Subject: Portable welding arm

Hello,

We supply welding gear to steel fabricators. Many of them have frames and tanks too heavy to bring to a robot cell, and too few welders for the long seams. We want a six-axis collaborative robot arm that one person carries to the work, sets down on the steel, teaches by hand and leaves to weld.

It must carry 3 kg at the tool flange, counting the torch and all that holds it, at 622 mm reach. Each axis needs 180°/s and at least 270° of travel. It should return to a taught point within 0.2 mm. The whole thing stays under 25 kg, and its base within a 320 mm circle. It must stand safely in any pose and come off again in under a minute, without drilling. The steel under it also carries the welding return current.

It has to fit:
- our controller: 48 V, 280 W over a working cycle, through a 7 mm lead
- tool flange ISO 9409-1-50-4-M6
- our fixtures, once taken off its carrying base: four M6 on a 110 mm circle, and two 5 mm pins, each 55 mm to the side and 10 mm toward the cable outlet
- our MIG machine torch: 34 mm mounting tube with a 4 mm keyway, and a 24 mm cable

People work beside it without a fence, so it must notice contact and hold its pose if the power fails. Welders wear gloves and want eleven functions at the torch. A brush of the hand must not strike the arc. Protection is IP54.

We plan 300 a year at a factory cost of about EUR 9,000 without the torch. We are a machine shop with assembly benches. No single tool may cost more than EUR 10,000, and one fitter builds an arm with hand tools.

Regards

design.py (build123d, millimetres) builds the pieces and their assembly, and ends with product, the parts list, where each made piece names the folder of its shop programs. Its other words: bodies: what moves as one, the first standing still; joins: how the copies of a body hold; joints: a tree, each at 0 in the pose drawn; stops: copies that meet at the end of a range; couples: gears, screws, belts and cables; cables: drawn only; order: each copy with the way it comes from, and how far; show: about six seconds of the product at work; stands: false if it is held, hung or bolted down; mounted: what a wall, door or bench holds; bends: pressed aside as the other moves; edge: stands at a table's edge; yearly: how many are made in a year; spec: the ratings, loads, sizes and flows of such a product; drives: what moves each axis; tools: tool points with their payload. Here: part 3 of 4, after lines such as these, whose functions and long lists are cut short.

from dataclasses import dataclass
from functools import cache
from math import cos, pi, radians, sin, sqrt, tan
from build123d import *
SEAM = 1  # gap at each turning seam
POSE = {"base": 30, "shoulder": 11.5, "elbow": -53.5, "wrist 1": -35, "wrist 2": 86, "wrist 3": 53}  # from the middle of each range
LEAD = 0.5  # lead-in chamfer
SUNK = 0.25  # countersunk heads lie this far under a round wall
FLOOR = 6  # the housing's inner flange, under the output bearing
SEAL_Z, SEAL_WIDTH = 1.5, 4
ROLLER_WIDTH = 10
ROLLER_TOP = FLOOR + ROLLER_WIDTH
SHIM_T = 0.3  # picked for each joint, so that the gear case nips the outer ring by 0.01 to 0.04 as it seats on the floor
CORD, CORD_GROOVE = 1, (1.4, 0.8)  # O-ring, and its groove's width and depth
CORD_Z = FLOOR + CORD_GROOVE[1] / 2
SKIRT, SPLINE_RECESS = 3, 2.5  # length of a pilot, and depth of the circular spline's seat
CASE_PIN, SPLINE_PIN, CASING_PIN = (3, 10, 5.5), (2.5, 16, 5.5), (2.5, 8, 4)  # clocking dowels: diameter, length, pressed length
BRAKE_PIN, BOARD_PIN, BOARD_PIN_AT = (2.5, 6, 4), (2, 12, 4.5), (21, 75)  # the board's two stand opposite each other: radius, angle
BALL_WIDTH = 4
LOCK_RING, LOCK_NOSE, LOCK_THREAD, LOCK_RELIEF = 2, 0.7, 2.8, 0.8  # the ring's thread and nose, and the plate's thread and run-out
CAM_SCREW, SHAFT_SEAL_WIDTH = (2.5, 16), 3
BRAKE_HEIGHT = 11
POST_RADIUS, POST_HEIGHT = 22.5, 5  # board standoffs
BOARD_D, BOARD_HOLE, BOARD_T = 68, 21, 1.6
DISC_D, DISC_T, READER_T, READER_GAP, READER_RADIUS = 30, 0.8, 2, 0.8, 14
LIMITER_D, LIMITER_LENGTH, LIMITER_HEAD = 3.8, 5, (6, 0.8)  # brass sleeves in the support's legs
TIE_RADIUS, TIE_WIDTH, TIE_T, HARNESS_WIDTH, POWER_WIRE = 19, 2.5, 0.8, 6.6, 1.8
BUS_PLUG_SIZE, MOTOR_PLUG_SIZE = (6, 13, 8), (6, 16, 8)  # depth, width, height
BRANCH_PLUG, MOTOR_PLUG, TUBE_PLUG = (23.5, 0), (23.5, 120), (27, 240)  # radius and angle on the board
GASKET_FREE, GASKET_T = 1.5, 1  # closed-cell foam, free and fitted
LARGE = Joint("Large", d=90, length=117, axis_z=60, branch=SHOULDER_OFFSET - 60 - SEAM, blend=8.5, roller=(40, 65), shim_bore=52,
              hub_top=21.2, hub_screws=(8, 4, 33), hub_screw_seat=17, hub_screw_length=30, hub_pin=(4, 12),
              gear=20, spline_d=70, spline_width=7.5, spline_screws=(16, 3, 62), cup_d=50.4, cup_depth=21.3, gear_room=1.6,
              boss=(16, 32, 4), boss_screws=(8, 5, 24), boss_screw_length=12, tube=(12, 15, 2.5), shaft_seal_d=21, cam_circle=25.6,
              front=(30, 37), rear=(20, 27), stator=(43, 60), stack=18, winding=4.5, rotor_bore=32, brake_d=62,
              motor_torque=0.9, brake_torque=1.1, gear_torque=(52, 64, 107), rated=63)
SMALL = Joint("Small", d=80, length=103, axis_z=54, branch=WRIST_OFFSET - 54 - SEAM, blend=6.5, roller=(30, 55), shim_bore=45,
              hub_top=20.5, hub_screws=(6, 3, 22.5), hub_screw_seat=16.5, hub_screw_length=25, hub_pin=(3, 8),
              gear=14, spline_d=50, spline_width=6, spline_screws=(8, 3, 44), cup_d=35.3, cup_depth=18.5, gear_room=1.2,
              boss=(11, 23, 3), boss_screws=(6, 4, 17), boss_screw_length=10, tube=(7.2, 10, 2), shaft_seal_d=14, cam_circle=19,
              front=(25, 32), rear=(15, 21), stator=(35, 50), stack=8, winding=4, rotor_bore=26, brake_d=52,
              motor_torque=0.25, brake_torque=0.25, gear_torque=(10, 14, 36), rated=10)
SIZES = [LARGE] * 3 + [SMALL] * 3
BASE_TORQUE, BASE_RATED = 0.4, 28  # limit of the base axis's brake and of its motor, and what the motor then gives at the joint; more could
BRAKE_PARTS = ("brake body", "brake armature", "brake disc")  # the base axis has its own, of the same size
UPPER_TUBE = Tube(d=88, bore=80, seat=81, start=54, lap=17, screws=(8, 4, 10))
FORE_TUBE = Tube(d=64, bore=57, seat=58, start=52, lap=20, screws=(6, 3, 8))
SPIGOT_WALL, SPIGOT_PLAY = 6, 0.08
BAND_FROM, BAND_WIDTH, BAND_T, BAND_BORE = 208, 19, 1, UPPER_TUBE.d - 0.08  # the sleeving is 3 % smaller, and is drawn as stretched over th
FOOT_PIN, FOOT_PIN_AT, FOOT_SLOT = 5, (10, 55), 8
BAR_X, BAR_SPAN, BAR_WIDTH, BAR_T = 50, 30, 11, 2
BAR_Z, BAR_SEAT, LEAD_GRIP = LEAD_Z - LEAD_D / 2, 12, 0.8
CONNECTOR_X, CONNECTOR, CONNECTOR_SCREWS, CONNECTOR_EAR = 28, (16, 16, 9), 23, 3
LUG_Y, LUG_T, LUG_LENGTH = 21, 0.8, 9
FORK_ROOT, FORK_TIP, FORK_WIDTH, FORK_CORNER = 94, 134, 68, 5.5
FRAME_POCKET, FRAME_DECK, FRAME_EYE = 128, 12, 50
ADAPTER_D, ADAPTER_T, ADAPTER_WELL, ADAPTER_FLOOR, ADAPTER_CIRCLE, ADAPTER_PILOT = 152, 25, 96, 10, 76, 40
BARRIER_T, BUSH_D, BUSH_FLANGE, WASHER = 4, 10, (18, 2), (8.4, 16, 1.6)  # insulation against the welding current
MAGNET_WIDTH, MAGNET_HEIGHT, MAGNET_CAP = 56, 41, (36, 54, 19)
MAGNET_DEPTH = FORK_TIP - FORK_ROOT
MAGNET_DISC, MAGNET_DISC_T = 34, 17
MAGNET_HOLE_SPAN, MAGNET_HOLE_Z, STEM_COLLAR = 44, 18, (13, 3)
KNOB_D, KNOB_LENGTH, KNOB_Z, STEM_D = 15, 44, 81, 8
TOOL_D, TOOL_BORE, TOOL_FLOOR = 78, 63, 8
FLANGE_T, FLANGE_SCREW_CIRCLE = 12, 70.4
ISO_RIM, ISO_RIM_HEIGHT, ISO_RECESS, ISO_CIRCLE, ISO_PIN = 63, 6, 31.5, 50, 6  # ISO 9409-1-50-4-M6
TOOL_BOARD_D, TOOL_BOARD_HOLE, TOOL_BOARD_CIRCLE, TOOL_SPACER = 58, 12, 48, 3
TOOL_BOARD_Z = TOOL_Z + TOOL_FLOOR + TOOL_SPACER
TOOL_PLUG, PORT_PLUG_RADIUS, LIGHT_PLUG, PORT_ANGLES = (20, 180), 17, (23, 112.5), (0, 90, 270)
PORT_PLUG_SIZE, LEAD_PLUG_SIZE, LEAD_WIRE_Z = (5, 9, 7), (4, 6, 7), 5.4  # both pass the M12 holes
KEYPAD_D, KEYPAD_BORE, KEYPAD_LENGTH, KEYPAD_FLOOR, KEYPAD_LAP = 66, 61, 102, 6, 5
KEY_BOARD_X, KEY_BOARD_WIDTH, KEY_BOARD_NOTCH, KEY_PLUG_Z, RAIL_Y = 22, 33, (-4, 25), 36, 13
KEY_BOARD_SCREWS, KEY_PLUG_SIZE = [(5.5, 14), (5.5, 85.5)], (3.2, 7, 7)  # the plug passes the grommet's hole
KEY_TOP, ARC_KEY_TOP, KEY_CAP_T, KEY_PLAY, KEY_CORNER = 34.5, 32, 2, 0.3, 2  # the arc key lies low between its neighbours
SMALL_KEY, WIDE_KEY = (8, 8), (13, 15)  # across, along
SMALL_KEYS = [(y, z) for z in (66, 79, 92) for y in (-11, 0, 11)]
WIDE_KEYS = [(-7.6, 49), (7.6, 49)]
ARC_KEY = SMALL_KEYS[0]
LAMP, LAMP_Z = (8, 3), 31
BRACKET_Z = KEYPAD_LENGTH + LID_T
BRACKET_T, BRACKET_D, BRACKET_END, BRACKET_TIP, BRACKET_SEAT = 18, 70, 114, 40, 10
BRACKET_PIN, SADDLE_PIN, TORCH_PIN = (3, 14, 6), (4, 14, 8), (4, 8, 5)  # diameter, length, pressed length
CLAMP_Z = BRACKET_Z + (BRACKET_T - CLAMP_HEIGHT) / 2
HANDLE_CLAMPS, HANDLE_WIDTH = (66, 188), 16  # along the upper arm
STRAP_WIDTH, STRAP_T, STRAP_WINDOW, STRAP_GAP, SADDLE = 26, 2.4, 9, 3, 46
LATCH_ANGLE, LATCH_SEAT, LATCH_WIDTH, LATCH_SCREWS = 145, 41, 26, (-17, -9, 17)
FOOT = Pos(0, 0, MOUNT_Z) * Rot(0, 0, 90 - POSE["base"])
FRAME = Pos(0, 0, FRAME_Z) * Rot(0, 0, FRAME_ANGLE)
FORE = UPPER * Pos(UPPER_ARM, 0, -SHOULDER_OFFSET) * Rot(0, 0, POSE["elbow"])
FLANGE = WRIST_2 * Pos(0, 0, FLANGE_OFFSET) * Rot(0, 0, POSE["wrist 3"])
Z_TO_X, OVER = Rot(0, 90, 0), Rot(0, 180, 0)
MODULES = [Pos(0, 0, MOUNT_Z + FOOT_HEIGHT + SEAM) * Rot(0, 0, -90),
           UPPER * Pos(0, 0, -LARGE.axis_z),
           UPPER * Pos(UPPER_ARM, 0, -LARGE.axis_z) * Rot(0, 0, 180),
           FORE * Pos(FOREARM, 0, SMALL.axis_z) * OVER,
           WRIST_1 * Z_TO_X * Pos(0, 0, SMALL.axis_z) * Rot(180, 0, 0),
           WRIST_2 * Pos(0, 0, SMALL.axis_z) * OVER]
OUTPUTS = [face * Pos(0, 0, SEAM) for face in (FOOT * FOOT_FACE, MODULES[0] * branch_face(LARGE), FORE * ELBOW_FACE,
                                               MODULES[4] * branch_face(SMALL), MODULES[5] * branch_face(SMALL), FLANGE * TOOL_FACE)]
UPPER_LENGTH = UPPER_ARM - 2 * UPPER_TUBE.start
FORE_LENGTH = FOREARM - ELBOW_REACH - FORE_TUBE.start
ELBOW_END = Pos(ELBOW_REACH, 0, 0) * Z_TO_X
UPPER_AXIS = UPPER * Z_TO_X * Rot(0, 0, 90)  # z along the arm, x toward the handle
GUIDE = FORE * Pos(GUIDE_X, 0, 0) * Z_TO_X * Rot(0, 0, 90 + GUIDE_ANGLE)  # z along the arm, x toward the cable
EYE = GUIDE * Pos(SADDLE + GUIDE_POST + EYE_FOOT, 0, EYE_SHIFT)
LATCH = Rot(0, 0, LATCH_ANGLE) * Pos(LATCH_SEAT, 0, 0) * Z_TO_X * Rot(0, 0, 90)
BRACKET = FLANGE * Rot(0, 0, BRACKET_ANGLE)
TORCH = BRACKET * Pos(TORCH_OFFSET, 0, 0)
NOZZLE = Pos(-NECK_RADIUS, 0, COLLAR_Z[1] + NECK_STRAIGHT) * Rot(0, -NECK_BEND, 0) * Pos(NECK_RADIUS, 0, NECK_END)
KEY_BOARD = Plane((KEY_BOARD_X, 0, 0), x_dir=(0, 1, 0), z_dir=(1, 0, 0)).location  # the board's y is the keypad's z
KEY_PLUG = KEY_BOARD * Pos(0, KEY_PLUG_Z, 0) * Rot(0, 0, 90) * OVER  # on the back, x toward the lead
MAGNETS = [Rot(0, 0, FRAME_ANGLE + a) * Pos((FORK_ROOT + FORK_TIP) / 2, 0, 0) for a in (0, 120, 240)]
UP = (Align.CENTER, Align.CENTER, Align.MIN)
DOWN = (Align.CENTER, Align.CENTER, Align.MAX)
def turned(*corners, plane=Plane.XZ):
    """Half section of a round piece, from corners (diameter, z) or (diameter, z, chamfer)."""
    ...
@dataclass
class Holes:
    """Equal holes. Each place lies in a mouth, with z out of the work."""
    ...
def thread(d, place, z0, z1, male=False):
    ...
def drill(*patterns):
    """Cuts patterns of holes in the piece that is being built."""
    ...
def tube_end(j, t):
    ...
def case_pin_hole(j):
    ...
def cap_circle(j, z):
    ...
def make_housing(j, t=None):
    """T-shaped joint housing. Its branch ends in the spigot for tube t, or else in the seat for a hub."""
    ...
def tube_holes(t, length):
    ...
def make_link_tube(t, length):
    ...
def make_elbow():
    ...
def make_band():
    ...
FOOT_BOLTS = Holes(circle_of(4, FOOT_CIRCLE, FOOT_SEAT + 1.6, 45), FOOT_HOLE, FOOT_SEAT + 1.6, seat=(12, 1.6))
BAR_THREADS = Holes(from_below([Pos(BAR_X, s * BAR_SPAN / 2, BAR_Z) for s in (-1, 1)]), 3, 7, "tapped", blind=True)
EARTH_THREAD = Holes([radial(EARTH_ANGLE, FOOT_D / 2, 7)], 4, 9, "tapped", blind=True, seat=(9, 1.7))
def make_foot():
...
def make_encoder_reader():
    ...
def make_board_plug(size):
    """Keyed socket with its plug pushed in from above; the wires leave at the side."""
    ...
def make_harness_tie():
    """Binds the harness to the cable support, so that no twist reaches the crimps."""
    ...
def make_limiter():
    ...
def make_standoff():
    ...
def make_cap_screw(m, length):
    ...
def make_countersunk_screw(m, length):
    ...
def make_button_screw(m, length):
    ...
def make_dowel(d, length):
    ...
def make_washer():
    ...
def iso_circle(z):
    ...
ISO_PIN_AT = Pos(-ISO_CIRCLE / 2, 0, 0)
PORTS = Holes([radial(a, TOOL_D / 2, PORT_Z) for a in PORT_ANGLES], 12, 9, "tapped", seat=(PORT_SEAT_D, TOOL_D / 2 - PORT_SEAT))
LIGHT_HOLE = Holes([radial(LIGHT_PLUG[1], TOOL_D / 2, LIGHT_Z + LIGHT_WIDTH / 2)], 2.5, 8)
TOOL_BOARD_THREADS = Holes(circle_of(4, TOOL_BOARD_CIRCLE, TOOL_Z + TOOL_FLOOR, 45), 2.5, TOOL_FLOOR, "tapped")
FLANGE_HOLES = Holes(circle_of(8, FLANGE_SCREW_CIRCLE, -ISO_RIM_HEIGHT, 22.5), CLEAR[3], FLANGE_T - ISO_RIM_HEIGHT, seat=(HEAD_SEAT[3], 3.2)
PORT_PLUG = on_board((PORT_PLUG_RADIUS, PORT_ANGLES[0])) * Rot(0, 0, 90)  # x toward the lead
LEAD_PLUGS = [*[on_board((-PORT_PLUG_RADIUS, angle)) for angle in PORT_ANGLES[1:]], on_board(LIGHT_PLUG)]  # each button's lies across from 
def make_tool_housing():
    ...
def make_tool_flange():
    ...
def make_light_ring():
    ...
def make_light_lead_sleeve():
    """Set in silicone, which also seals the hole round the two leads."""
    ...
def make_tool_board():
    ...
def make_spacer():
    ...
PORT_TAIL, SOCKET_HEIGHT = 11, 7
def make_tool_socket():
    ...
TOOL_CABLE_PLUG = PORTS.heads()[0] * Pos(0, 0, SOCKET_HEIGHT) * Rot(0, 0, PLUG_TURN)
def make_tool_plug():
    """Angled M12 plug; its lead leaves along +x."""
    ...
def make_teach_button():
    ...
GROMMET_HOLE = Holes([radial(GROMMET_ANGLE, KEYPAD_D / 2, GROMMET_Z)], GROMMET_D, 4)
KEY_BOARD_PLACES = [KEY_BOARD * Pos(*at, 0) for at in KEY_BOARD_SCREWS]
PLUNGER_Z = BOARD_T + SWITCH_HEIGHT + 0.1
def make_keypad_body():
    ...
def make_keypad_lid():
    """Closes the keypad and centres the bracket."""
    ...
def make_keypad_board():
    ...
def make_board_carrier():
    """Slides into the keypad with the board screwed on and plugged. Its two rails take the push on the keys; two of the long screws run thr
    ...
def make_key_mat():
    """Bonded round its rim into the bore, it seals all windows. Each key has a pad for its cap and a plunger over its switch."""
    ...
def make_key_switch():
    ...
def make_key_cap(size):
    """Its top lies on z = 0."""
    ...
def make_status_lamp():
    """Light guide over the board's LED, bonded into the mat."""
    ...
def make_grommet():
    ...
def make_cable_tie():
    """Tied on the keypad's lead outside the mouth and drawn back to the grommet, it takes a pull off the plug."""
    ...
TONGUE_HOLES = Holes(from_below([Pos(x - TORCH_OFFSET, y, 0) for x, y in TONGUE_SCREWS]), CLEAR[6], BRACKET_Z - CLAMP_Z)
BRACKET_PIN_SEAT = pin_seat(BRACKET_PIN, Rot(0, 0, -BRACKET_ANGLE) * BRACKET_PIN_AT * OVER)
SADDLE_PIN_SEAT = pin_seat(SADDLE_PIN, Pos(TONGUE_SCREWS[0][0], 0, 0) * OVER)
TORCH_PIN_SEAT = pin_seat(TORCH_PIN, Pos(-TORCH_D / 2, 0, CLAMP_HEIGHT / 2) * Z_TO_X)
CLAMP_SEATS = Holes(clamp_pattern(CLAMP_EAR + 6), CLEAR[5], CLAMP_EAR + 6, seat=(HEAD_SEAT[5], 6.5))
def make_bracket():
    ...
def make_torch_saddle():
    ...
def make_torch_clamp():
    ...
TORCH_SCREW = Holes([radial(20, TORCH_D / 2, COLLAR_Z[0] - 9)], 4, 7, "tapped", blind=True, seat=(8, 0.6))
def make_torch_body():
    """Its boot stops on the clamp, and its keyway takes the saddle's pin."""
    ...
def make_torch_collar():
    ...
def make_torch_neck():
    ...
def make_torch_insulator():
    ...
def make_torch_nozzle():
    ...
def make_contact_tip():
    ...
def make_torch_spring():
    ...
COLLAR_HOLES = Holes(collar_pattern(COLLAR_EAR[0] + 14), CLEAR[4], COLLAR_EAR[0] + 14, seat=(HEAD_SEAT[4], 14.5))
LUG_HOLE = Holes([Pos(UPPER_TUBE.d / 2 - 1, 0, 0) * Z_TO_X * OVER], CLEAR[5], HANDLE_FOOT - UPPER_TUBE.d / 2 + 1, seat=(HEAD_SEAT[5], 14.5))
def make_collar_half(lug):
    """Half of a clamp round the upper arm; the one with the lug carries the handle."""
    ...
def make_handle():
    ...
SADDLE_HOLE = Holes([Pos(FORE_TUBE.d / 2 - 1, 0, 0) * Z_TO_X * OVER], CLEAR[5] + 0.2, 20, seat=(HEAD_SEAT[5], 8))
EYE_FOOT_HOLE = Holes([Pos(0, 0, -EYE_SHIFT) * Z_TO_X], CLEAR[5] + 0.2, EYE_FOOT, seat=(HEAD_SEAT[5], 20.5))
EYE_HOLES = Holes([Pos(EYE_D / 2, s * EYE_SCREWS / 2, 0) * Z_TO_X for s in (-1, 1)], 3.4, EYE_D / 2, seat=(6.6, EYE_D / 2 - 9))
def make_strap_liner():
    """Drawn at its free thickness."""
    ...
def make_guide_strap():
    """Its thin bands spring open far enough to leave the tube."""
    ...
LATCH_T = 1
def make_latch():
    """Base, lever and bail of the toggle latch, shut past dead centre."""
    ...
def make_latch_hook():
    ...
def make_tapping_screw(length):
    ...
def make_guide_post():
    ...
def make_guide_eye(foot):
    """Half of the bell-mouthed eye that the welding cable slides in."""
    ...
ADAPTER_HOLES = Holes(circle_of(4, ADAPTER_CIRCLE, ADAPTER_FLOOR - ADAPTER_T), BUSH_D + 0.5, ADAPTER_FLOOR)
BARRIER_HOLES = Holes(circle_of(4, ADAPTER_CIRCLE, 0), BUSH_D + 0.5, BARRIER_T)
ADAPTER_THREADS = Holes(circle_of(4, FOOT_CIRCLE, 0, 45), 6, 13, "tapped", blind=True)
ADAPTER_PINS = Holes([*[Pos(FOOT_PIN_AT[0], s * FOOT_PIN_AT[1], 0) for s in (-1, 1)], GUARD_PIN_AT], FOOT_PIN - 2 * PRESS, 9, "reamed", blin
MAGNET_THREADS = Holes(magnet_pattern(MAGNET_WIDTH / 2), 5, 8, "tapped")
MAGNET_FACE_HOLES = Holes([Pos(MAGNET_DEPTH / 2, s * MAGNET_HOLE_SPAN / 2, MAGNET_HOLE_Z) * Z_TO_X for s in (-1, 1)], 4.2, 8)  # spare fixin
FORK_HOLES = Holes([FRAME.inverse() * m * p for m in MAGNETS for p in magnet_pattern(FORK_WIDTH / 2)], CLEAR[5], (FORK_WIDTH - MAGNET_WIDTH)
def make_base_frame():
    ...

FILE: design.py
def make_insulating_plate():
    """With the four bushes it parts the arm and its earth from the magnets, which stand on the welding return."""
    pilot, recess = FRAME_EYE - 0.1, SKIRT + 0.5
    with BuildPart() as plate:
        revolve(turned((0, -BARRIER_T - SKIRT), (pilot, -BARRIER_T - SKIRT, LEAD), (pilot, -BARRIER_T), (ADAPTER_D, -BARRIER_T), (ADAPTER_D, 0),
                       (ADAPTER_PILOT, 0, LEAD), (ADAPTER_PILOT, -recess), (0, -recess)))
        drill(BARRIER_HOLES)
    return plate.part


def make_insulating_bush():
    (flange, thick), end = BUSH_FLANGE, -ADAPTER_FLOOR - BARRIER_T / 2
    with BuildPart() as bush:
        revolve(turned((WASHER[0], end), (BUSH_D, end), (BUSH_D, 0), (flange, 0), (flange, thick), (WASHER[0], thick)))
    return bush.part


def make_adapter():
    """Its top face is the arm's mounting face, and it shuts the foot from below."""
    floor = ADAPTER_FLOOR - ADAPTER_T
    with BuildPart() as adapter:
        revolve(turned((0, -ADAPTER_T - SKIRT), (ADAPTER_PILOT - 0.1, -ADAPTER_T - SKIRT, LEAD), (ADAPTER_PILOT - 0.1, -ADAPTER_T), (ADAPTER_D, -ADAPTER_T, LEAD), (ADAPTER_D, 0, 2),
                       (ADAPTER_WELL, 0, LEAD), (ADAPTER_WELL, floor), (0, floor)))
        drill(ADAPTER_HOLES, ADAPTER_THREADS, ADAPTER_PINS)
    return adapter.part


def make_magnet_body():
    with BuildPart() as body:
        Box(MAGNET_DEPTH, MAGNET_WIDTH, MAGNET_HEIGHT, align=UP)
        fillet(body.edges().filter_by(Axis.Z).group_by(Axis.X)[0], FORK_CORNER + 0.5)
        with Locations((MAGNET_DEPTH / 2, 0, 0), (-MAGNET_DEPTH / 2, 0, 0)):  # necks between the two poles
            Cylinder(1.5, MAGNET_HEIGHT, align=UP, mode=Mode.SUBTRACT)
        Box(MAGNET_DEPTH, 14, 2, align=UP, mode=Mode.SUBTRACT)
        drill(Holes([Pos(0, 0, MAGNET_HEIGHT)], MAGNET_DISC, 2 * MAGNET_DISC_T + 0.4), MAGNET_THREADS, MAGNET_FACE_HOLES)
    return body.part


def make_magnet_disc():
    with BuildPart() as disc:
        with Locations((0, 0, MAGNET_HEIGHT - MAGNET_DISC_T - 0.4)):
            Cylinder(MAGNET_DISC / 2, MAGNET_DISC_T, align=DOWN)
    return disc.part


STOP_RADIUS, STOP_PIN = 11, 4


def make_magnet_cover():
    with BuildPart() as cover:
        with BuildSketch(Plane.XY.offset(MAGNET_HEIGHT)):
            RectangleRounded(*MAGNET_CAP[:2], 3)
        extrude(amount=MAGNET_CAP[2])
        chamfer(cover.edges().group_by(Axis.Z)[-1], 1.5)
        with BuildSketch(Plane.XY.offset(MAGNET_HEIGHT)):  # the stop pin runs half a turn in here
            SlotArc(Edge.make_circle(STOP_RADIUS, start_angle=0, end_angle=180), STOP_PIN + 0.1)
        extrude(amount=4, mode=Mode.SUBTRACT)
        with Locations((0, 0, MAGNET_HEIGHT + MAGNET_CAP[2])):
            Cylinder(STEM_COLLAR[0] / 2, STEM_COLLAR[1], align=UP)
        drill(Holes([Pos(0, 0, MAGNET_HEIGHT) * OVER], STEM_D + 0.1, MAGNET_CAP[2] + STEM_COLLAR[1]))
    return cover.part


def make_magnet_rotor_disc():
    with BuildPart() as rotor:
        with Locations((0, 0, MAGNET_HEIGHT - 0.2)):
            Cylinder(MAGNET_DISC / 2 - 0.1, MAGNET_DISC_T, align=DOWN)
            Cylinder(STEM_D / 2, KNOB_Z - MAGNET_HEIGHT + 0.2, align=UP)
            with Locations((STOP_RADIUS, 0)):
                Cylinder(STOP_PIN / 2, 3.5, align=UP)
    return rotor.part


def make_magnet_lever():
    with BuildPart() as lever:
        with Locations((0, 0, KNOB_Z)):
            Cylinder(KNOB_D / 2, KNOB_LENGTH, rotation=(90, 0, 0))
            fillet(lever.edges().filter_by(GeomType.CIRCLE), 3)
            Cylinder(STEM_D / 2 + 2, 11, align=DOWN)
            Cylinder(STEM_D / 2, 11, align=DOWN, mode=Mode.SUBTRACT)
    return lever.part


# ================================================================ assembly
AXES = list(POSE)
LINKS = ["foot", "shoulder", "upper arm", "forearm", "first wrist", "second wrist", "flange"]
HOUSING_LINK = [LINKS[i] for i in (1, 2, 2, 3, 4, 5)]
OUTPUT_LINK = [LINKS[i] for i in (0, 1, 3, 4, 5, 6)]
HERE = [Location()]
COLLARS = [UPPER_AXIS * Pos(0, 0, z) for z in HANDLE_CLAMPS]
TUBES = [(UPPER_TUBE, UPPER_LENGTH, MODULES[1] * tube_end(LARGE, UPPER_TUBE)), (FORE_TUBE, FORE_LENGTH, FORE * ELBOW_END)]
CLAMP_BAR = FOOT * Pos(BAR_X, 0, BAR_Z - BAR_T)
CLAMP = TORCH * Pos(0, 0, CLAMP_Z)
TOOL_BOARD = FLANGE * Pos(0, 0, TOOL_BOARD_Z)
BOARDS = [m * Pos(0, 0, j.board_z) for m, j in zip(MODULES, SIZES)]
READER_ANGLES = (180, 0)  # the mean of two opposite output readers is free of the disc's run-out and of the bearing's tilt


def in_joints(frames, j, piece, places=HERE):
    """Copies of a piece in the three joints of one size."""
    return [frame * p * piece for frame, size in zip(frames, SIZES) if size is j for p in places]


def housed(j, piece, places=HERE):
    return in_joints(MODULES, j, piece, places)


def driven(j, piece, places=HERE):
    return in_joints(OUTPUTS, j, piece, places)


def at_z(z):
    return [Pos(0, 0, z)]


def copies(frame, piece, places):
    return [frame * p * piece for p in places]


def on_boards(piece, places=HERE):
    return [board * p * piece for board in BOARDS for p in places]


def pressed_in(pin, hole):
    """Where a dowel stands in its hole."""
    return [p * Pos(0, 0, -pin[2]) for p in hole.places]


def on_brake(j, places):
    return [Pos(0, 0, j.brake_z) * p for p in places]


def on_keypad(at, x):
    return FLANGE * KEY_BOARD * Pos(*at, x - KEY_BOARD_X)


def tube_seals(t, length, frame):
    return copies(frame, make_spigot_seal(t.tip_d), [Pos(0, 0, t.tip_z), Pos(0, 0, length - t.tip_z) * OVER])


def tube_screws(t, length, frame):
    return copies(frame, make_countersunk_screw(*t.screws[1:]), [p * Pos(0, 0, -SUNK) for p in tube_holes(t, length).places])


if __name__ == "__main__":
    assembly = Compound(children=[
        FRAME * make_base_frame(),  # Base frame-1
        *copies(Location(), make_magnet_body(), MAGNETS),  # Magnet body
        *copies(Location(), make_magnet_disc(), MAGNETS),  # Magnet fixed disc
        *copies(Location(), make_magnet_rotor_disc(), MAGNETS),  # Magnet turning disc
        *copies(Location(), make_magnet_cover(), MAGNETS),  # Magnet cover
        *copies(Location(), make_magnet_lever(), MAGNETS),  # Magnet lever
        *copies(FRAME, make_cap_screw(5, 12), FORK_HOLES.places),  # Magnet screw
        FOOT * Pos(0, 0, -ADAPTER_T) * make_insulating_plate(),  # Insulating plate-1
        FOOT * make_adapter(),  # Adapter-1
        *copies(FOOT, make_insulating_bush(), ADAPTER_HOLES.places),  # Insulating bush
        *copies(FOOT * Pos(0, 0, BUSH_FLANGE[1]), make_washer(), ADAPTER_HOLES.places),  # Adapter washer
        *copies(FOOT * Pos(0, 0, BUSH_FLANGE[1] + WASHER[2]), make_cap_screw(8, 30), ADAPTER_HOLES.places),  # Adapter screw
        *copies(FOOT * Pos(0, 0, -ADAPTER_PINS.depth), make_dowel(FOOT_PIN, 16), ADAPTER_PINS.places),  # Foot pin
        FOOT * make_foot(),  # Foot-1
        *copies(FOOT, make_cap_screw(6, 30), FOOT_BOLTS.heads()),  # Foot bolt
        CLAMP_BAR * make_clamp_bar(),  # Cable clamp bar-1
        FOOT * Pos(CONNECTOR_X, 0, BAR_Z) * make_base_connector(),  # Base connector-1
        *copies(CLAMP_BAR * Pos(0, 0, CONNECTOR_EAR), make_cap_screw(2.5, 6), CONNECTOR_THREADS.places),  # Connector screw
        CLAMP_BAR * LUG_THREAD.places[0] * make_earth_lug(),  # Earth lug-1
        CLAMP_BAR * LUG_THREAD.places[0] * Pos(0, 0, LUG_T) * make_button_screw(3, 4),  # Earth lug screw-1
        FOOT * make_outlet_grommet(),  # Outlet grommet-1
        *copies(FOOT * Pos(0, 0, -BAR_T), make_button_screw(3, 8), BAR_THREADS.places),  # Clamp bar screw
        *copies(FOOT, make_cap_screw(4, 6), EARTH_THREAD.heads()),  # Earth screw
        MODULES[0] * make_housing(LARGE),  # Base housing-1
        *copies(Location(), make_housing(LARGE, UPPER_TUBE), MODULES[1:3]),  # Arm housing
        MODULES[3] * make_housing(SMALL, FORE_TUBE),  # Forearm housing-1
        *copies(Location(), make_housing(SMALL), MODULES[4:]),  # Wrist housing
        TUBES[0][2] * make_link_tube(UPPER_TUBE, UPPER_LENGTH),  # Upper arm tube-1
        *tube_seals(*TUBES[0]),  # Upper arm O-ring
        *tube_screws(*TUBES[0]),  # Upper arm screw
        UPPER_AXIS * Pos(0, 0, BAND_FROM) * make_band(),  # Seam band-1
        FORE * make_elbow(),  # Elbow bend-1
        TUBES[1][2] * make_link_tube(FORE_TUBE, FORE_LENGTH),  # Forearm tube-1
        *tube_seals(*TUBES[1]),  # Forearm O-ring
        *tube_screws(*TUBES[1]),  # Forearm screw
        *driven(LARGE, make_seam_ring(LARGE), at_z(-SEAM)),  # Large seam ring
        *driven(LARGE, make_seal_sleeve(LARGE)),  # Large seal sleeve
        *housed(LARGE, make_lip_seal(LARGE), at_z(SEAL_Z)),  # Large lip seal
        *driven(LARGE, make_bearing_ring(LARGE.roller, ROLLER_WIDTH, False), at_z(FLOOR)),  # Large output bearing inner ring
        *housed(LARGE, make_bearing_ring(LARGE.roller, ROLLER_WIDTH, True), at_z(FLOOR)),  # Large output bearing outer ring
        *driven(LARGE, make_output_hub(LARGE)),  # Large output hub
        *driven(LARGE, make_dowel(*LARGE.hub_pin), hub_pin_places(LARGE)),  # Large hub pin
        *driven(LARGE, make_cap_screw(LARGE.hub_screws[1], LARGE.hub_screw_length), hub_holes(LARGE)[0].heads()),  # Large hub screw
        *housed(LARGE, make_bearing_shim(LARGE), at_z(ROLLER_TOP)),  # Large bearing shim
        *housed(LARGE, make_o_ring(LARGE), at_z(CORD_Z)),  # Large O-ring
        *housed(LARGE, make_dowel(*CASE_PIN[:2]), pressed_in(CASE_PIN, case_pin_hole(LARGE))),  # Large case pin
        *housed(LARGE, make_gear_case(LARGE)),  # Large gear case
        *housed(LARGE, make_dowel(*SPLINE_PIN[:2]), pressed_in(SPLINE_PIN, gear_case_holes(LARGE)[2])),  # Large spline pin
        *housed(LARGE, make_cap_screw(3, 25), gear_case_holes(LARGE)[0].heads()),  # Large case screw
        *driven(LARGE, make_flexspline(LARGE)),  # Large flexspline
        *driven(LARGE, make_cable_tube(LARGE)),  # Large cable tube
        *driven(LARGE, make_cap_screw(LARGE.boss_screws[1], LARGE.boss_screw_length), cable_tube_holes(LARGE).heads()),  # Large flexspline screw
        *housed(LARGE, make_circular_spline(LARGE)),  # Large circular spline
        *housed(LARGE, make_wave_generator(LARGE)),  # Large wave generator
        *housed(LARGE, make_cap_screw(*CAM_SCREW), cam_holes(LARGE).heads()),  # Large generator screw
        *housed(LARGE, make_bearing_plate(LARGE)),  # Large bearing plate
        *housed(LARGE, make_lock_ring(LARGE)),  # Large lock ring
        *housed(LARGE, make_dowel(*CASING_PIN[:2]), pressed_in(CASING_PIN, bearing_plate_holes(LARGE)[3])),  # Large casing pin
        *housed(LARGE, make_cap_screw(3, 16), bearing_plate_holes(LARGE)[0].heads()),  # Large spline screw
        *housed(LARGE, make_rotor_shaft(LARGE)),  # Large rotor shaft
        *housed(LARGE, make_shaft_seal(LARGE)),  # Large shaft seal
        *housed(LARGE, make_bearing_ring(LARGE.front, BALL_WIDTH, False), at_z(LARGE.front_z)),  # Large front bearing inner ring
        *housed(LARGE, make_bearing_ring(LARGE.front, BALL_WIDTH, True), at_z(LARGE.front_z)),  # Large front bearing outer ring
        *housed(LARGE, make_bearing_ring(LARGE.rear, BALL_WIDTH, False), at_z(LARGE.back_z)),  # Large rear bearing inner ring
        *housed(LARGE, make_bearing_ring(LARGE.rear, BALL_WIDTH, True), at_z(LARGE.back_z)),  # Large rear bearing outer ring
        *housed(LARGE, make_magnet_rotor(LARGE)),  # Large motor rotor
        *housed(LARGE, make_stator(LARGE)),  # Large motor stator
        *housed(LARGE, make_windings(LARGE)),  # Large motor windings
        *housed(LARGE, make_motor_casing(LARGE)),  # Large motor casing
        *housed(LARGE, make_cap_screw(2.5, 8), motor_casing_holes(LARGE)[0].heads()),  # Large casing screw
        *housed(LARGE, make_dowel(*BRAKE_PIN[:2]), pressed_in(BRAKE_PIN, motor_casing_holes(LARGE)[4])),  # Large brake pin
        *housed(LARGE, make_wave_spring(LARGE)),  # Large wave spring
        MODULES[0] * Pos(0, 0, LARGE.brake_z) * make_brake_body(LARGE),  # Base brake body-1
        MODULES[0] * Pos(0, 0, LARGE.brake_z) * make_brake_armature(LARGE),  # Base brake armature-1
        MODULES[0] * Pos(0, 0, LARGE.brake_z) * make_brake_disc(LARGE),  # Base brake disc-1
        *housed(LARGE, make_brake_body(LARGE), at_z(LARGE.brake_z))[1:],  # Large brake body
        *housed(LARGE, make_brake_armature(LARGE), at_z(LARGE.brake_z))[1:],  # Large brake armature
        *housed(LARGE, make_brake_disc(LARGE), at_z(LARGE.brake_z))[1:],  # Large brake disc
        *housed(LARGE, make_cap_screw(2.5, 12), on_brake(LARGE, brake_holes(LARGE).heads())),  # Large brake screw

        *housed(LARGE, make_motor_disc(LARGE), at_z(LARGE.motor_disc_z)),  # Large motor encoder disc
        *housed(LARGE, make_disc_ring(LARGE.shaft_thread), at_z(LARGE.shaft_end)),  # Large motor disc lock ring
        *driven(LARGE, make_output_disc(LARGE), at_z(LARGE.tube_end)),  # Large output encoder disc
        *driven(LARGE, make_disc_ring(LARGE.tube_thread), at_z(LARGE.tube_end)),  # Large output disc lock ring
        *housed(LARGE, make_cap_gasket(LARGE), at_z(LARGE.top - (GASKET_FREE - GASKET_T) / 2)),  # Large cap gasket
        *housed(LARGE, make_cap(LARGE), at_z(LARGE.top + GASKET_T)),  # Large cap
        *housed(LARGE, make_cap_ring(LARGE), at_z(LARGE.top + GASKET_T)),  # Large cap ring
        *housed(LARGE, make_cap_screw(2, 8), cap_circle(LARGE, LARGE.length - cap_ring_holes(LARGE).seat[1])),  # Large cap screw
        *driven(SMALL, make_seam_ring(SMALL), at_z(-SEAM)),  # Small seam ring
        *driven(SMALL, make_seal_sleeve(SMALL)),  # Small seal sleeve
        *housed(SMALL, make_lip_seal(SMALL), at_z(SEAL_Z)),  # Small lip seal
        *driven(SMALL, make_bearing_ring(SMALL.roller, ROLLER_WIDTH, False), at_z(FLOOR)),  # Small output bearing inner ring
        *housed(SMALL, make_bearing_ring(SMALL.roller, ROLLER_WIDTH, True), at_z(FLOOR)),  # Small output bearing outer ring
        *driven(SMALL, make_output_hub(SMALL)),  # Small output hub
        *driven(SMALL, make_dowel(*SMALL.hub_pin), hub_pin_places(SMALL)),  # Small hub pin
        *driven(SMALL, make_cap_screw(SMALL.hub_screws[1], SMALL.hub_screw_length), hub_holes(SMALL)[0].heads()),  # Small hub screw
        *housed(SMALL, make_bearing_shim(SMALL), at_z(ROLLER_TOP)),  # Small bearing shim
        *housed(SMALL, make_o_ring(SMALL), at_z(CORD_Z)),  # Small O-ring
        *housed(SMALL, make_dowel(*CASE_PIN[:2]), pressed_in(CASE_PIN, case_pin_hole(SMALL))),  # Small case pin
        *housed(SMALL, make_gear_case(SMALL)),  # Small gear case
        *housed(SMALL, make_dowel(*SPLINE_PIN[:2]), pressed_in(SPLINE_PIN, gear_case_holes(SMALL)[2])),  # Small spline pin
        *housed(SMALL, make_cap_screw(3, 25), gear_case_holes(SMALL)[0].heads()),  # Small case screw
        *driven(SMALL, make_flexspline(SMALL)),  # Small flexspline
        *driven(SMALL, make_cable_tube(SMALL)),  # Small cable tube
        *driven(SMALL, make_cap_screw(SMALL.boss_screws[1], SMALL.boss_screw_length), cable_tube_holes(SMALL).heads()),  # Small flexspline screw
        *housed(SMALL, make_circular_spline(SMALL)),  # Small circular spline
        *housed(SMALL, make_wave_generator(SMALL)),  # Small wave generator
        *housed(SMALL, make_cap_screw(*CAM_SCREW), cam_holes(SMALL).heads()),  # Small generator screw
        *housed(SMALL, make_bearing_plate(SMALL)),  # Small bearing plate
        *housed(SMALL, make_lock_ring(SMALL)),  # Small lock ring
        *housed(SMALL, make_dowel(*CASING_PIN[:2]), pressed_in(CASING_PIN, bearing_plate_holes(SMALL)[3])),  # Small casing pin
        *housed(SMALL, make_cap_screw(3, 16), bearing_plate_holes(SMALL)[0].heads()),  # Small spline screw
        *housed(SMALL, make_rotor_shaft(SMALL)),  # Small rotor shaft
        *housed(SMALL, make_shaft_seal(SMALL)),  # Small shaft seal
        *housed(SMALL, make_bearing_ring(SMALL.front, BALL_WIDTH, False), at_z(SMALL.front_z)),  # Small front bearing inner ring
        *housed(SMALL, make_bearing_ring(SMALL.front, BALL_WIDTH, True), at_z(SMALL.front_z)),  # Small front bearing outer ring
        *housed(SMALL, make_bearing_ring(SMALL.rear, BALL_WIDTH, False), at_z(SMALL.back_z)),  # Small rear bearing inner ring
        *housed(SMALL, make_bearing_ring(SMALL.rear, BALL_WIDTH, True), at_z(SMALL.back_z)),  # Small rear bearing outer ring
        *housed(SMALL, make_magnet_rotor(SMALL)),  # Small motor rotor
        *housed(SMALL, make_stator(SMALL)),  # Small motor stator
        *housed(SMALL, make_windings(SMALL)),  # Small motor windings
        *housed(SMALL, make_motor_casing(SMALL)),  # Small motor casing
        *housed(SMALL, make_cap_screw(2.5, 8), motor_casing_holes(SMALL)[0].heads()),  # Small casing screw
        *housed(SMALL, make_dowel(*BRAKE_PIN[:2]), pressed_in(BRAKE_PIN, motor_casing_holes(SMALL)[4])),  # Small brake pin
        *housed(SMALL, make_wave_spring(SMALL)),  # Small wave spring
        *housed(SMALL, make_brake_body(SMALL), at_z(SMALL.brake_z)),  # Small brake body
        *housed(SMALL, make_brake_armature(SMALL), at_z(SMALL.brake_z)),  # Small brake armature
        *housed(SMALL, make_brake_disc(SMALL), at_z(SMALL.brake_z)),  # Small brake disc
        *housed(SMALL, make_cap_screw(2.5, 12), on_brake(SMALL, brake_holes(SMALL).heads())),  # Small brake screw
        *housed(SMALL, make_motor_disc(SMALL), at_z(SMALL.motor_disc_z)),  # Small motor encoder disc
        *housed(SMALL, make_disc_ring(SMALL.shaft_thread), at_z(SMALL.shaft_end)),  # Small motor disc lock ring
        *driven(SMALL, make_output_disc(SMALL), at_z(SMALL.tube_end)),  # Small output encoder disc
        *driven(SMALL, make_disc_ring(SMALL.tube_thread), at_z(SMALL.tube_end)),  # Small output disc lock ring
        *housed(SMALL, make_cap_gasket(SMALL), at_z(SMALL.top - (GASKET_FREE - GASKET_T) / 2)),  # Small cap gasket
        *housed(SMALL, make_cap(SMALL), at_z(SMALL.top + GASKET_T)),  # Small cap
        *housed(SMALL, make_cap_ring(SMALL), at_z(SMALL.top + GASKET_T)),  # Small cap ring
        *housed(SMALL, make_cap_screw(2, 8), cap_circle(SMALL, SMALL.length - cap_ring_holes(SMALL).seat[1])),  # Small cap screw
        *copies(Location(), make_lead_bush(), [m * motor_casing_holes(j)[2].places[0] for m, j in zip(MODULES, SIZES)]),  # Lead bush
        *on_boards(make_dowel(*BOARD_PIN[:2]), board_pin_circle(-POST_HEIGHT - BOARD_PIN[2])),  # Board pin
        *on_boards(make_standoff(), post_circle(-POST_HEIGHT)),  # Board standoff
        *on_boards(make_drive_board()),  # Drive board
        *on_boards(make_encoder_reader(), [on_board((READER_RADIUS, READER_ANGLES[0]), 0) * OVER]),  # Motor encoder reader
        *on_boards(make_encoder_reader(), [on_board((READER_RADIUS, angle)) for angle in READER_ANGLES]),  # Output encoder reader
        *on_boards(make_board_plug(BUS_PLUG_SIZE), [on_board(BRANCH_PLUG), on_board(TUBE_PLUG)]),  # Bus connector
        *on_boards(make_board_plug(MOTOR_PLUG_SIZE), [on_board(MOTOR_PLUG)]),  # Motor connector
        *on_boards(make_cable_support(), at_z(BOARD_T)),  # Cable support
        *on_boards(make_limiter(), post_circle(BOARD_T)),  # Support sleeve
        *on_boards(make_harness_tie(), [on_board((TIE_RADIUS, TUBE_PLUG[1]))]),  # Harness tie
        *on_boards(make_cap_screw(2.5, 10), post_circle(BOARD_T + LIMITER_LENGTH)),  # Board screw
        FLANGE * make_tool_housing(),  # Tool housing-1
        FLANGE * make_light_ring(),  # Light ring-1
        FLANGE * LIGHT_HOLE.places[0] * make_light_lead_sleeve(),  # Light lead sleeve-1
        *copies(FLANGE, make_spacer(), TOOL_BOARD_THREADS.places),  # Tool board spacer
        TOOL_BOARD * make_tool_board(),  # Tool board-1
        TOOL_BOARD * on_board(TOOL_PLUG) * make_board_plug(BUS_PLUG_SIZE),  # Bus connector
        TOOL_BOARD * PORT_PLUG * make_board_plug(PORT_PLUG_SIZE),  # Port connector-1
        *copies(TOOL_BOARD, make_board_plug(LEAD_PLUG_SIZE), LEAD_PLUGS),  # Lead connector
        *copies(FLANGE * Pos(0, 0, TOOL_SPACER + BOARD_T), make_cap_screw(2.5, 8), TOOL_BOARD_THREADS.places),  # Tool board screw
        FLANGE * PORTS.heads()[0] * make_tool_socket(),  # Tool socket-1
        FLANGE * TOOL_CABLE_PLUG * make_tool_plug(),  # Tool plug-1
        *copies(FLANGE, make_teach_button(), PORTS.heads()[1:]),  # Teach button
        FLANGE * Pos(0, 0, -FLANGE_T) * OVER * make_spigot_seal(TOOL_BORE - SPIGOT_PLAY),  # Flange O-ring-1
        FLANGE * make_tool_flange(),  # Tool flange-1
        *copies(FLANGE, make_cap_screw(3, 8), FLANGE_HOLES.heads()),  # Flange screw
        FLANGE * ISO_PIN_AT * Pos(0, 0, KEYPAD_FLOOR - 12) * make_dowel(ISO_PIN, 12),  # Flange pin-1
        FLANGE * make_keypad_body(),  # Keypad body-1
        FLANGE * GROMMET_HOLE.places[0] * make_grommet(),  # Grommet-1
        FLANGE * GROMMET_HOLE.places[0] * Pos(0, 0, -3.9) * make_cable_tie(),  # Cable tie-1
        FLANGE * KEY_BOARD * make_keypad_board(),  # Keypad board-1
        *copies(FLANGE * KEY_BOARD, make_key_switch(), [Pos(*at, BOARD_T) for at in SMALL_KEYS[1:] + WIDE_KEYS]),  # Key switch
        FLANGE * KEY_BOARD * Pos(*ARC_KEY, BOARD_T) * make_key_switch(),  # Arc key switch-1
        FLANGE * KEY_BOARD * make_key_mat(),  # Key mat-1
        *copies(Location(), make_key_cap(SMALL_KEY), [on_keypad(at, KEY_TOP) for at in SMALL_KEYS[1:]]),  # Key cap
        on_keypad(ARC_KEY, ARC_KEY_TOP) * make_key_cap(SMALL_KEY),  # Arc key cap-1
        on_keypad(WIDE_KEYS[0], KEY_TOP) * make_key_cap(WIDE_KEY),  # Halt key cap-1
        on_keypad(WIDE_KEYS[1], KEY_TOP) * make_key_cap(WIDE_KEY),  # Guide key cap-1
        FLANGE * KEY_BOARD * Pos(0, LAMP_Z, PLUNGER_Z) * make_status_lamp(),  # Status lamp-1
        FLANGE * KEY_PLUG * make_board_plug(KEY_PLUG_SIZE),  # Keypad connector-1
        *copies(FLANGE, make_tapping_screw(6.5), [p * Pos(0, 0, BOARD_T) for p in KEY_BOARD_PLACES]),  # Keypad board screw
        FLANGE * make_board_carrier(),  # Board carrier-1
        FLANGE * make_keypad_lid(),  # Keypad lid-1
        BRACKET * Pos(0, 0, BRACKET_Z) * make_bracket(),  # Torch bracket-1
        *copies(BRACKET * Pos(0, 0, BRACKET_Z), make_dowel(*BRACKET_PIN[:2]), pressed_in(BRACKET_PIN, BRACKET_PIN_SEAT)),  # Bracket pin
        *copies(BRACKET * Pos(0, 0, BRACKET_Z), make_dowel(*SADDLE_PIN[:2]), pressed_in(SADDLE_PIN, SADDLE_PIN_SEAT)),  # Saddle pin
        *copies(FLANGE, make_cap_screw(6, 120), iso_circle(BRACKET_Z + BRACKET_T - BRACKET_SEAT)),  # Bracket screw
        CLAMP * make_torch_saddle(),  # Torch saddle-1
        *copies(CLAMP, make_dowel(*TORCH_PIN[:2]), pressed_in(TORCH_PIN, TORCH_PIN_SEAT)),  # Torch pin
        *copies(CLAMP, make_cap_screw(6, 20), TONGUE_HOLES.places),  # Saddle screw
        CLAMP * make_torch_clamp(),  # Torch clamp-1
        *copies(CLAMP, make_cap_screw(5, 16), CLAMP_SEATS.heads()),  # Torch clamp screw
        TORCH * make_torch_body(),  # Torch body-1
        TORCH * make_torch_collar(),  # Torch collar-1
        *copies(TORCH, make_button_screw(4, 6), TORCH_SCREW.heads()),  # Torch collar screw
        TORCH * make_torch_neck(),  # Torch neck-1
        TORCH * NOZZLE * make_torch_insulator(),  # Torch insulator-1
        TORCH * NOZZLE * make_torch_nozzle(),  # Torch nozzle-1
        TORCH * NOZZLE * make_contact_tip(),  # Contact tip-1
        TORCH * make_torch_spring(),  # Torch cable guard-1
        *copies(Location(), make_collar_half(True), COLLARS),  # Handle clamp
        *copies(Location(), make_collar_half(False), [c * Rot(0, 0, 180) for c in COLLARS]),  # Handle clamp cap
        *copies(Location(), make_cap_screw(4, 14), [c * p for c in COLLARS for p in COLLAR_HOLES.heads()]),  # Handle clamp screw
        UPPER_AXIS * Pos(0, 0, sum(HANDLE_CLAMPS) / 2) * Rot(90, 0, 0) * make_handle(),  # Handle-1
        *copies(Location(), make_cap_screw(5, 16), [c * LUG_HOLE.heads()[0] for c in COLLARS]),  # Handle screw
        GUIDE * make_guide_strap(),  # Guide strap-1
        *copies(GUIDE, make_strap_liner(), [Pos(0, 0, s * (STRAP_WIDTH + STRAP_WINDOW) / 4) for s in (-1, 1)]),  # Strap liner
        GUIDE * LATCH * make_latch(),  # Strap latch-1
        GUIDE * LATCH * make_latch_hook(),  # Strap latch hook-1
        *copies(GUIDE * LATCH, make_tapping_screw(6.5), [Pos(x, 0, LATCH_T) for x in LATCH_SCREWS]),  # Latch screw
        GUIDE * Pos(SADDLE, 0, 0) * Z_TO_X * make_guide_post(),  # Guide post-1
        *copies(Location(), make_cap_screw(5, 16), [GUIDE * SADDLE_HOLE.heads()[0], EYE * EYE_FOOT_HOLE.heads()[0]]),  # Post screw
        EYE * make_guide_eye(True),  # Guide eye-1
        EYE * make_guide_eye(False),  # Guide eye cap-1
        *copies(EYE, make_tapping_screw(16), EYE_HOLES.heads()),  # Eye screw
    ])


# ================================================================ pieces
WHITE, BLACK, BRIGHT = "#f2f0ec paint", "#1c1c1c anodised aluminium", "aluminium"
# All castings are A356-T6: solution treated, quenched and aged before they are machined, for a yield strength of 165 MPa or more.
CAST, BAR, HARD_BAR, STEEL = "aluminium A356", "aluminium 6061-T6", "aluminium 7075-T6", "alloy steel 42CrMo4"


def made(name, material, finish, **more):
    return {name: {"folder": name.lower().replace(" ", "_"), "material": material, "finish": finish, **more}}


def bought(name, what, material, finish, grams, **more):
    return {name: {"bought": what, "material": material, "finish": finish, "grams": grams, **more}}


def standard(name, what, **more):
    return {name: {"bought": what, **more}}


def dowel(name, pin):
    return standard(name, f"ISO2338 {pin[0]}x{pin[1]}")


def lock_ring(name, its_thread, grams):
    return bought(name, f"slotted threaded lock ring M{its_thread['d']} x {its_thread['pitch']}", "stainless steel", "stainless steel", grams, threads=[its_thread])


def joint_pieces(j):
    n, large = j.name, j is LARGE
    gear = f"strain wave reducer, high-torque cup component set CSG-{j.gear} with hollow wave generator, 100 to 1, {j.gear_torque[1]} N m mean, {j.gear_torque[0]} at 2000 rpm"
    motor = f"frameless torque motor {j.stator[1]} x {j.stack}, bore {j.rotor_bore}, {j.motor_torque} N m, 48 V"
    roller = f"sealed crossed roller bearing RB{j.roller[0]}{ROLLER_WIDTH}UU, bore {j.roller[0]}, outside {j.roller[1]}, {10.6 if large else 8.36} kN static"
    front, rear = (f"sealed thin section ball bearing {a} x {b} x {BALL_WIDTH}, radial clearance C3" for a, b in (j.front, j.rear))  # the pressed seats take up most of it
    brake = f"spring-applied brake {j.brake_torque} N m, 48 V, hollow, {j.brake_d} x {BRAKE_HEIGHT}"
    motor_disc, output_disc = (f"optical encoder code disc {DISC_D}, bore {bore}, keyed hub, absolute" for bore in (j.shaft_thread, j.tube_thread))
    grams = lambda a, b: a if large else b
    return {**made(f"{n} seam ring", "PTFE", "grey plastic"),
            **made(f"{n} seal sleeve", "stainless steel 420", "stainless steel"),
            **made(f"{n} output hub", STEEL, "steel"),
            **made(f"{n} gear case", HARD_BAR, BRIGHT),
            **made(f"{n} cable tube", STEEL, "steel"),
            **made(f"{n} bearing plate", BAR, BRIGHT),
            **made(f"{n} rotor shaft", STEEL, "steel"),
            **made(f"{n} motor casing", BAR, BRIGHT),
            **made(f"{n} cap gasket", "foam", "black rubber"),
            **made(f"{n} cap", "ABS", "#f7f2e6 plastic"),
            **made(f"{n} cap ring", "ABS", "#e2542c plastic"),
            **bought(f"{n} lip seal", f"rotary shaft seal {j.sleeve_d} x {j.seal_d} x {SEAL_WIDTH}, nbr", "rubber NBR", "black rubber", grams(6, 5)),
            **bought(f"{n} shaft seal", f"rotary shaft seal {j.tube[1]} x {j.shaft_seal_d} x {SHAFT_SEAL_WIDTH}, nbr", "rubber NBR", "black rubber", grams(1, 0.5)),
            **lock_ring(f"{n} lock ring", thread(j.lock_d, Pos(0, 0, j.relief_z), 0, LOCK_RING, male=True), grams(3.6, 3.1)),
            **lock_ring(f"{n} motor disc lock ring", thread(j.shaft_thread, Location(), 0, -LOCK_RING), grams(1.4, 1.1)),
            **lock_ring(f"{n} output disc lock ring", thread(j.tube_thread, Location(), 0, -LOCK_RING), grams(1.1, 0.8)),
            **bought(f"{n} bearing shim", f"shim ring {j.shim_bore} x {j.roller[1]} x {SHIM_T}, steel, DIN 988, thickness selected at assembly", "steel", "steel", grams(2.8, 1.8)),
            **bought(f"{n} output bearing inner ring", roller, "bearing steel", "bright steel", grams(76, 59)),
            **bought(f"{n} output bearing outer ring", roller, "bearing steel", "bright steel", grams(79, 61)),
            **standard(f"{n} O-ring", f"ORING {j.roller[1]}x{CORD}"),
            **bought(f"{n} flexspline", gear, "alloy steel", "bright steel", grams(56, 18)),
            **bought(f"{n} circular spline", gear, "cast iron", "grey steel", grams(130, 45)),
            **bought(f"{n} wave generator", gear, "bearing steel", "bright steel", grams(100, 40)),
            **bought(f"{n} front bearing inner ring", front, "bearing steel", "bright steel", grams(4.4, 3.7)),
            **bought(f"{n} front bearing outer ring", front, "bearing steel", "bright steel", grams(4.1, 3.3)),
            **bought(f"{n} rear bearing inner ring", rear, "bearing steel", "bright steel", grams(3, 1.9)),
            **bought(f"{n} rear bearing outer ring", rear, "bearing steel", "bright steel", grams(2.8, 1.7)),
            **bought(f"{n} wave spring", f"wave spring washer for bearing {j.rear[1]}, strip 0.2, free height 1.2, 30 N", "spring steel", "blackened steel", 0.2),
            **bought(f"{n} motor stator", motor, "laminated silicon steel, wound", "steel", grams(170, 56)),
            **bought(f"{n} motor windings", motor, "copper, potted", "copper", grams(47, 30)),
            **bought(f"{n} motor rotor", motor, "steel ring with neodymium magnets", "nickel", grams(80, 24)),
            **bought(f"{n} brake body", brake, "mild steel S235", "zinc steel", grams(147, 104), threads=BRAKE_THREADS.threads()),
            **bought(f"{n} brake armature", brake, "mild steel S235", "nitrided grey steel", grams(30, 21)),
            **bought(f"{n} brake disc", brake, "steel hub with linings", "black linings", grams(14, 9)),
            **bought(f"{n} motor encoder disc", motor_disc, "aluminium", "chrome", 2.4),
            **bought(f"{n} output encoder disc", output_disc, "aluminium", "chrome", 2),
            **standard(f"{n} hub screw", f"ISO4762 M{j.hub_screws[1]}x{j.hub_screw_length}"),
            **dowel(f"{n} hub pin", j.hub_pin),
            **dowel(f"{n} case pin", CASE_PIN),
            **dowel(f"{n} spline pin", SPLINE_PIN),
            **dowel(f"{n} casing pin", CASING_PIN),
            **dowel(f"{n} brake pin", BRAKE_PIN),
            **standard(f"{n} flexspline screw", f"ISO4762 M{j.boss_screws[1]}x{j.boss_screw_length}"),
            **standard(f"{n} case screw", "ISO4762 M3x25"),
            **standard(f"{n} spline screw", "ISO4762 M3x16"),
            **standard(f"{n} generator screw", f"ISO4762 M{CAM_SCREW[0]}x{CAM_SCREW[1]}"),
            **standard(f"{n} casing screw", "ISO4762 M2.5x8"),
            **standard(f"{n} brake screw", "ISO4762 M2.5x12"),
            **standard(f"{n} cap screw", "ISO4762 M2x8", finish="stainless steel")}


MAGNET = "switchable permanent magnet 56 x 40 with T lever, 1800 N"
MIG_TORCH = "MIG machine torch 500 A, neck 38 degrees, with keyway and cable guard"
TOGGLE = "adjustable toggle latch 50 x 26, threaded bail with 4 mm take-up, stainless steel, 300 N"
PIECES = {
    **made("Base frame", BAR, "#85827c anodised aluminium"),
    **made("Insulating plate", "phenolic laminate", "#1c1c1c plastic"),
    **made("Adapter", BAR, BLACK),
    **{k: v for name in ("Foot", "Base housing", "Arm housing", "Elbow bend", "Forearm housing", "Wrist housing") for k, v in made(name, CAST, WHITE).items()},
    **made("Upper arm tube", BAR, WHITE),
    **made("Forearm tube", BAR, WHITE),
    **made("Seam band", "silicone", "#8b8e8c rubber"),
    **made("Cable clamp bar", "stainless steel 304", "stainless steel"),
    **joint_pieces(LARGE),
    **{f"Base {part}": {**joint_pieces(LARGE)[f"Large {part}"], "bought": f"spring-applied brake {BASE_TORQUE} N m, 48 V, hollow, {LARGE.brake_d} x {BRAKE_HEIGHT}"}
       for part in BRAKE_PARTS},
    **joint_pieces(SMALL),
    **made("Drive board", "FR4", "green"),
    **made("Cable support", "PA6", "black plastic"),
    **made("Tool housing", BAR, WHITE),
    **made("Tool board", "FR4", "green"),
    **made("Tool flange", BAR, "clear anodised aluminium"),
    **made("Keypad body", BAR, WHITE),
    **made("Keypad board", "FR4", "green"),
    **made("Key mat", "rubber NBR", "#b9b4b0 rubber"),
    **made("Board carrier", "PA12", "black plastic"),
    **made("Keypad lid", BAR, WHITE),
    **made("Torch bracket", BAR, BLACK),
    **made("Torch saddle", HARD_BAR, BLACK),
    **made("Torch clamp", BAR, BLACK),
    **made("Handle clamp", BAR, BLACK),
    **made("Handle clamp cap", BAR, BLACK),
    **made("Handle", BAR, "#dcdcdc paint"),
    **made("Guide strap", "PA12", "black plastic"),
    **made("Guide post", BAR, BRIGHT),
    **made("Guide eye", "PA12", "black plastic"),
    **made("Guide eye cap", "PA12", "black plastic"),
    **bought("Magnet body", MAGNET, "mild steel S235", "nickel", 440, threads=MAGNET_THREADS.threads()),
    **bought("Magnet fixed disc", MAGNET, "neodymium magnet", "nickel", 115),
    **bought("Magnet turning disc", MAGNET, "neodymium magnet on a steel stem", "nickel", 130),
    **bought("Magnet cover", MAGNET, "aluminium", "#eccb45 paint", 90),
    **bought("Magnet lever", MAGNET, "PA6", "black plastic", 10),
    **bought("Board standoff", "male-female hexagon standoff M2.5 x 5 + 4, 5 across flats, brass", "brass", "brass", 0.9,
             threads=[thread(2.5, Location(), 0, -4, male=True), thread(2.5, Location(), POST_HEIGHT, POST_HEIGHT - 4)]),
    **bought("Support sleeve", f"headed compression limiter for M2.5, {LIMITER_D} x {LIMITER_LENGTH}, knurled, brass", "brass", "brass", 0.35),
    **bought("Upper arm O-ring", "O-ring 78 x 1, nbr", "rubber NBR", "black rubber", 0.25),
    **bought("Forearm O-ring", "O-ring 55 x 1, nbr", "rubber NBR", "black rubber", 0.2),
    **bought("Flange O-ring", "O-ring 62 x 1, nbr", "rubber NBR", "black rubber", 0.2),
    **bought("Outlet grommet", "slide-in rubber grommet, moulded on the arm's 7 mm lead", "rubber", "black rubber", 1),
    **bought("Earth lug", "crimp ring terminal M3, 1 mm2", "copper", "tin", 0.4),
    **bought("Cable tie", "cable tie 2.5 wide, cut off", "PA6", "black plastic", 0.1),
    **bought("Harness tie", "cable tie 2.5 x 0.8, cut off", "PA6", "black plastic", 0.1),
    **bought("Insulating bush", "flanged insulating bush for M8, 10 x 12, glass epoxy", "glass epoxy", "#9aa070 plastic", 1.2),
    **bought("Strap liner", "self-adhesive rubber strip 8 x 2, cut to length", "rubber EPDM", "black rubber", 4),
    **bought("Light lead sleeve", "silicone sleeving 2.5 outside, 6 long", "silicone", "white rubber", 0.015),
    **bought("Lead bush", "insulating cable bush 5.3 x 6.5 with flange, nylon", "PA6", "black plastic", 0.07),
    **bought("Motor encoder reader", "reflective optical encoder reader, absolute 19 bit, 3.3 V", "epoxy", "black plastic", 0.2),
    **bought("Output encoder reader", "reflective optical encoder reader, absolute 19 bit, 3.3 V", "epoxy", "black plastic", 0.2),
    **bought("Bus connector", "keyed hybrid board socket and plug, 5 poles: two of 15 A, 30 A peak, and three of 3 A", "PA6", "white plastic", 1.6),
    **bought("Port connector", "keyed board socket and plug, 8 poles in two rows, 2 mm pitch, 2 A", "PA6", "white plastic", 0.7),
    **bought("Lead connector", "keyed board socket and plug, 2 poles, 2 mm pitch, 2 A", "PA6", "white plastic", 0.3),
    **bought("Keypad connector", "keyed board socket and plug, 4 poles, 1.5 mm pitch, 2 A", "PA6", "white plastic", 0.3),
    **bought("Motor connector", "keyed board socket and plug, 5 poles, 3 mm pitch, 8 A, 16 A peak", "PA6", "white plastic", 1.5),
    **bought("Base connector", "keyed wire to wire socket and plug with flange, 6 poles: three of 15 A, 30 A peak, and three of 3 A", "PA6", "white plastic", 3),
    **bought("Light ring", "LED light ring in silicone, 78 x 4, 24 V 0.5 W", "silicone", "#e6ecec plastic", 2),
    **bought("Tool board spacer", "spacer sleeve 2.7 x 5 x 3, brass", "brass", "brass", 0.4),
    **bought("Tool socket", "circular connector M12 A, 8 pins, screw-in M12 x 1, 30 V, 2 A", "brass", "nickel", 12,
             threads=[thread(12, Location(), 0, -PORT_TAIL, male=True), thread(12, Location(), SOCKET_HEIGHT, 1)]),
    **bought("Tool plug", "circular cable plug M12 A, 8 pins, angled, moulded, 30 V, 2 A", "PA6", "black plastic", 16, threads=[thread(12, Location(), 0, -5, male=True)]),
    **bought("Teach button", "metal push button M12 x 1, 24 V, IP65", "stainless steel", "stainless steel", 9, threads=[thread(12, Location(), 0, -PORT_TAIL, male=True)]),
    **bought("Grommet", "rubber grommet 5 x 8", "rubber", "black rubber", 0.3),
    **bought("Key switch", "tact switch PTS810, 2.6 N", "PA6", "black plastic", 0.07),
    **bought("Arc key switch", "tact switch PTS810, 6 N", "PA6", "black plastic", 0.07),
    **bought("Key cap", "grey key cap 8 x 8", "ABS", "#b9b4b0 plastic", 0.12),
    **bought("Arc key cap", "red key cap 8 x 8", "ABS", "#c4505c plastic", 0.12),
    **bought("Halt key cap", "red key cap 13 x 15", "ABS", "#c4505c plastic", 0.4),
    **bought("Guide key cap", "grey key cap 13 x 15", "ABS", "#b9b4b0 plastic", 0.4),
    **bought("Status lamp", "light guide 8 x 3", "PC", "#c8c8c8 plastic", 0.2),
    **bought("Torch body", MIG_TORCH, "PA6-GF30 on a brass core", "black plastic", 330, threads=TORCH_SCREW.threads()),
    **bought("Torch collar", MIG_TORCH, "brass", "brass", 150),
    **standard("Torch collar screw", "ISO7380 M4x6", finish="stainless steel"),
    **bought("Torch neck", MIG_TORCH, "brass", "brass", 190),
    **bought("Torch insulator", MIG_TORCH, "bakelite", "black plastic", 2),
    **bought("Torch nozzle", MIG_TORCH, "copper", "copper", 70),
    **bought("Contact tip", MIG_TORCH, "copper", "copper", 11),
    **bought("Torch cable guard", MIG_TORCH, "spring steel", "blackened steel", 85, flexible=True),
    **bought("Strap latch", TOGGLE, "stainless steel", "stainless steel", 19),
    **bought("Strap latch hook", TOGGLE, "stainless steel", "stainless steel", 2),
    **standard("Magnet screw", "ISO4762 M5x12", finish="stainless steel"),
    **standard("Adapter screw", "ISO4762 M8x30"),
    **standard("Adapter washer", "ISO7089 M8"),
    **standard("Foot pin", "ISO2338 5x16"),
    **standard("Foot bolt", "ISO4762 M6x30", finish="zinc steel"),
    **standard("Clamp bar screw", "ISO7380 M3x8"),
    **standard("Connector screw", "ISO4762 M2.5x6"),
    **standard("Earth lug screw", "ISO7380 M3x4"),
    **standard("Earth screw", "ISO4762 M4x6", finish="stainless steel"),
    **standard("Upper arm screw", "ISO10642 M4x10", finish="zinc steel"),
    **standard("Forearm screw", "ISO10642 M3x8", finish=WHITE),
    **standard("Board screw", "ISO4762 M2.5x10"),
    **standard("Tool board screw", "ISO4762 M2.5x8"),
    **standard("Flange screw", "ISO4762 M3x8"),
    **standard("Flange pin", "ISO2338 6x12"),
    **dowel("Board pin", BOARD_PIN),
    **dowel("Bracket pin", BRACKET_PIN),
    **dowel("Saddle pin", SADDLE_PIN),
    **dowel("Torch pin", TORCH_PIN),
    **standard("Keypad board screw", "TAPPING 2.9x6.5"),
    **standard("Bracket screw", "ISO4762 M6x120", finish="blackened steel"),
    **standard("Saddle screw", "ISO4762 M6x20", finish="stainless steel"),
    **standard("Torch clamp screw", "ISO4762 M5x16", finish="stainless steel"),
    **standard("Handle clamp screw", "ISO4762 M4x14", finish="stainless steel"),
    **standard("Handle screw", "ISO4762 M5x16"),
    **standard("Post screw", "ISO4762 M5x16"),
    **standard("Latch screw", "TAPPING 2.9x6.5"),
    **standard("Eye screw", "TAPPING 2.9x16", finish="stainless steel"),
}


# ================================================================ bodies, joins and order
def many(name, count, first=0):
    return [f"{name}-{first + i + 1}" for i in range(count)]


def of(k, *names):
    """The copies of these pieces in joint k."""
    j = SIZES[k]
    counts = {"hub screw": j.hub_screws[0], "flexspline screw": j.boss_screws[0], "case screw": j.spline_screws[0], "spline screw": j.spline_screws[0],
              "hub pin": 2, "generator screw": 4, "casing screw": 4, "brake screw": 3, "cap screw": 4, "Board standoff": 3, "Board screw": 3, "Bus connector": 2,
              "Output encoder reader": 2, "Board pin": 2, "Support sleeve": 3}
    found = []
    for name in names:
        count = counts.get(name, 1)
        if j is LARGE and name in BRAKE_PARTS:
            found.append(f"Large {name}-{k}" if k else f"Base {name}-1")
        else:
            found += many(name, count, k * count) if name[0].isupper() and name != "O-ring" else many(f"{j.name} {name}", count, k % 3 * count)
    return found


def spot(frame, *point):
    return list((frame * Pos(*point)).position)


def heading(frame, *way):
    return list(((frame * Pos(*way)).position - frame.position).normalized())


HOUSINGS = ["Base housing-1", "Arm housing-1", "Arm housing-2", "Forearm housing-1", "Wrist housing-1", "Wrist housing-2"]
WITH_OUTPUT = ("seam ring", "seal sleeve", "output bearing inner ring", "output hub", "hub pin", "hub screw", "flexspline", "cable tube", "flexspline screw",
               "output encoder disc", "output disc lock ring")
WITH_ROTOR = ("rotor shaft", "shaft seal", "wave generator", "generator screw", "front bearing inner ring", "rear bearing inner ring", "motor rotor", "brake disc",
              "motor encoder disc", "motor disc lock ring")
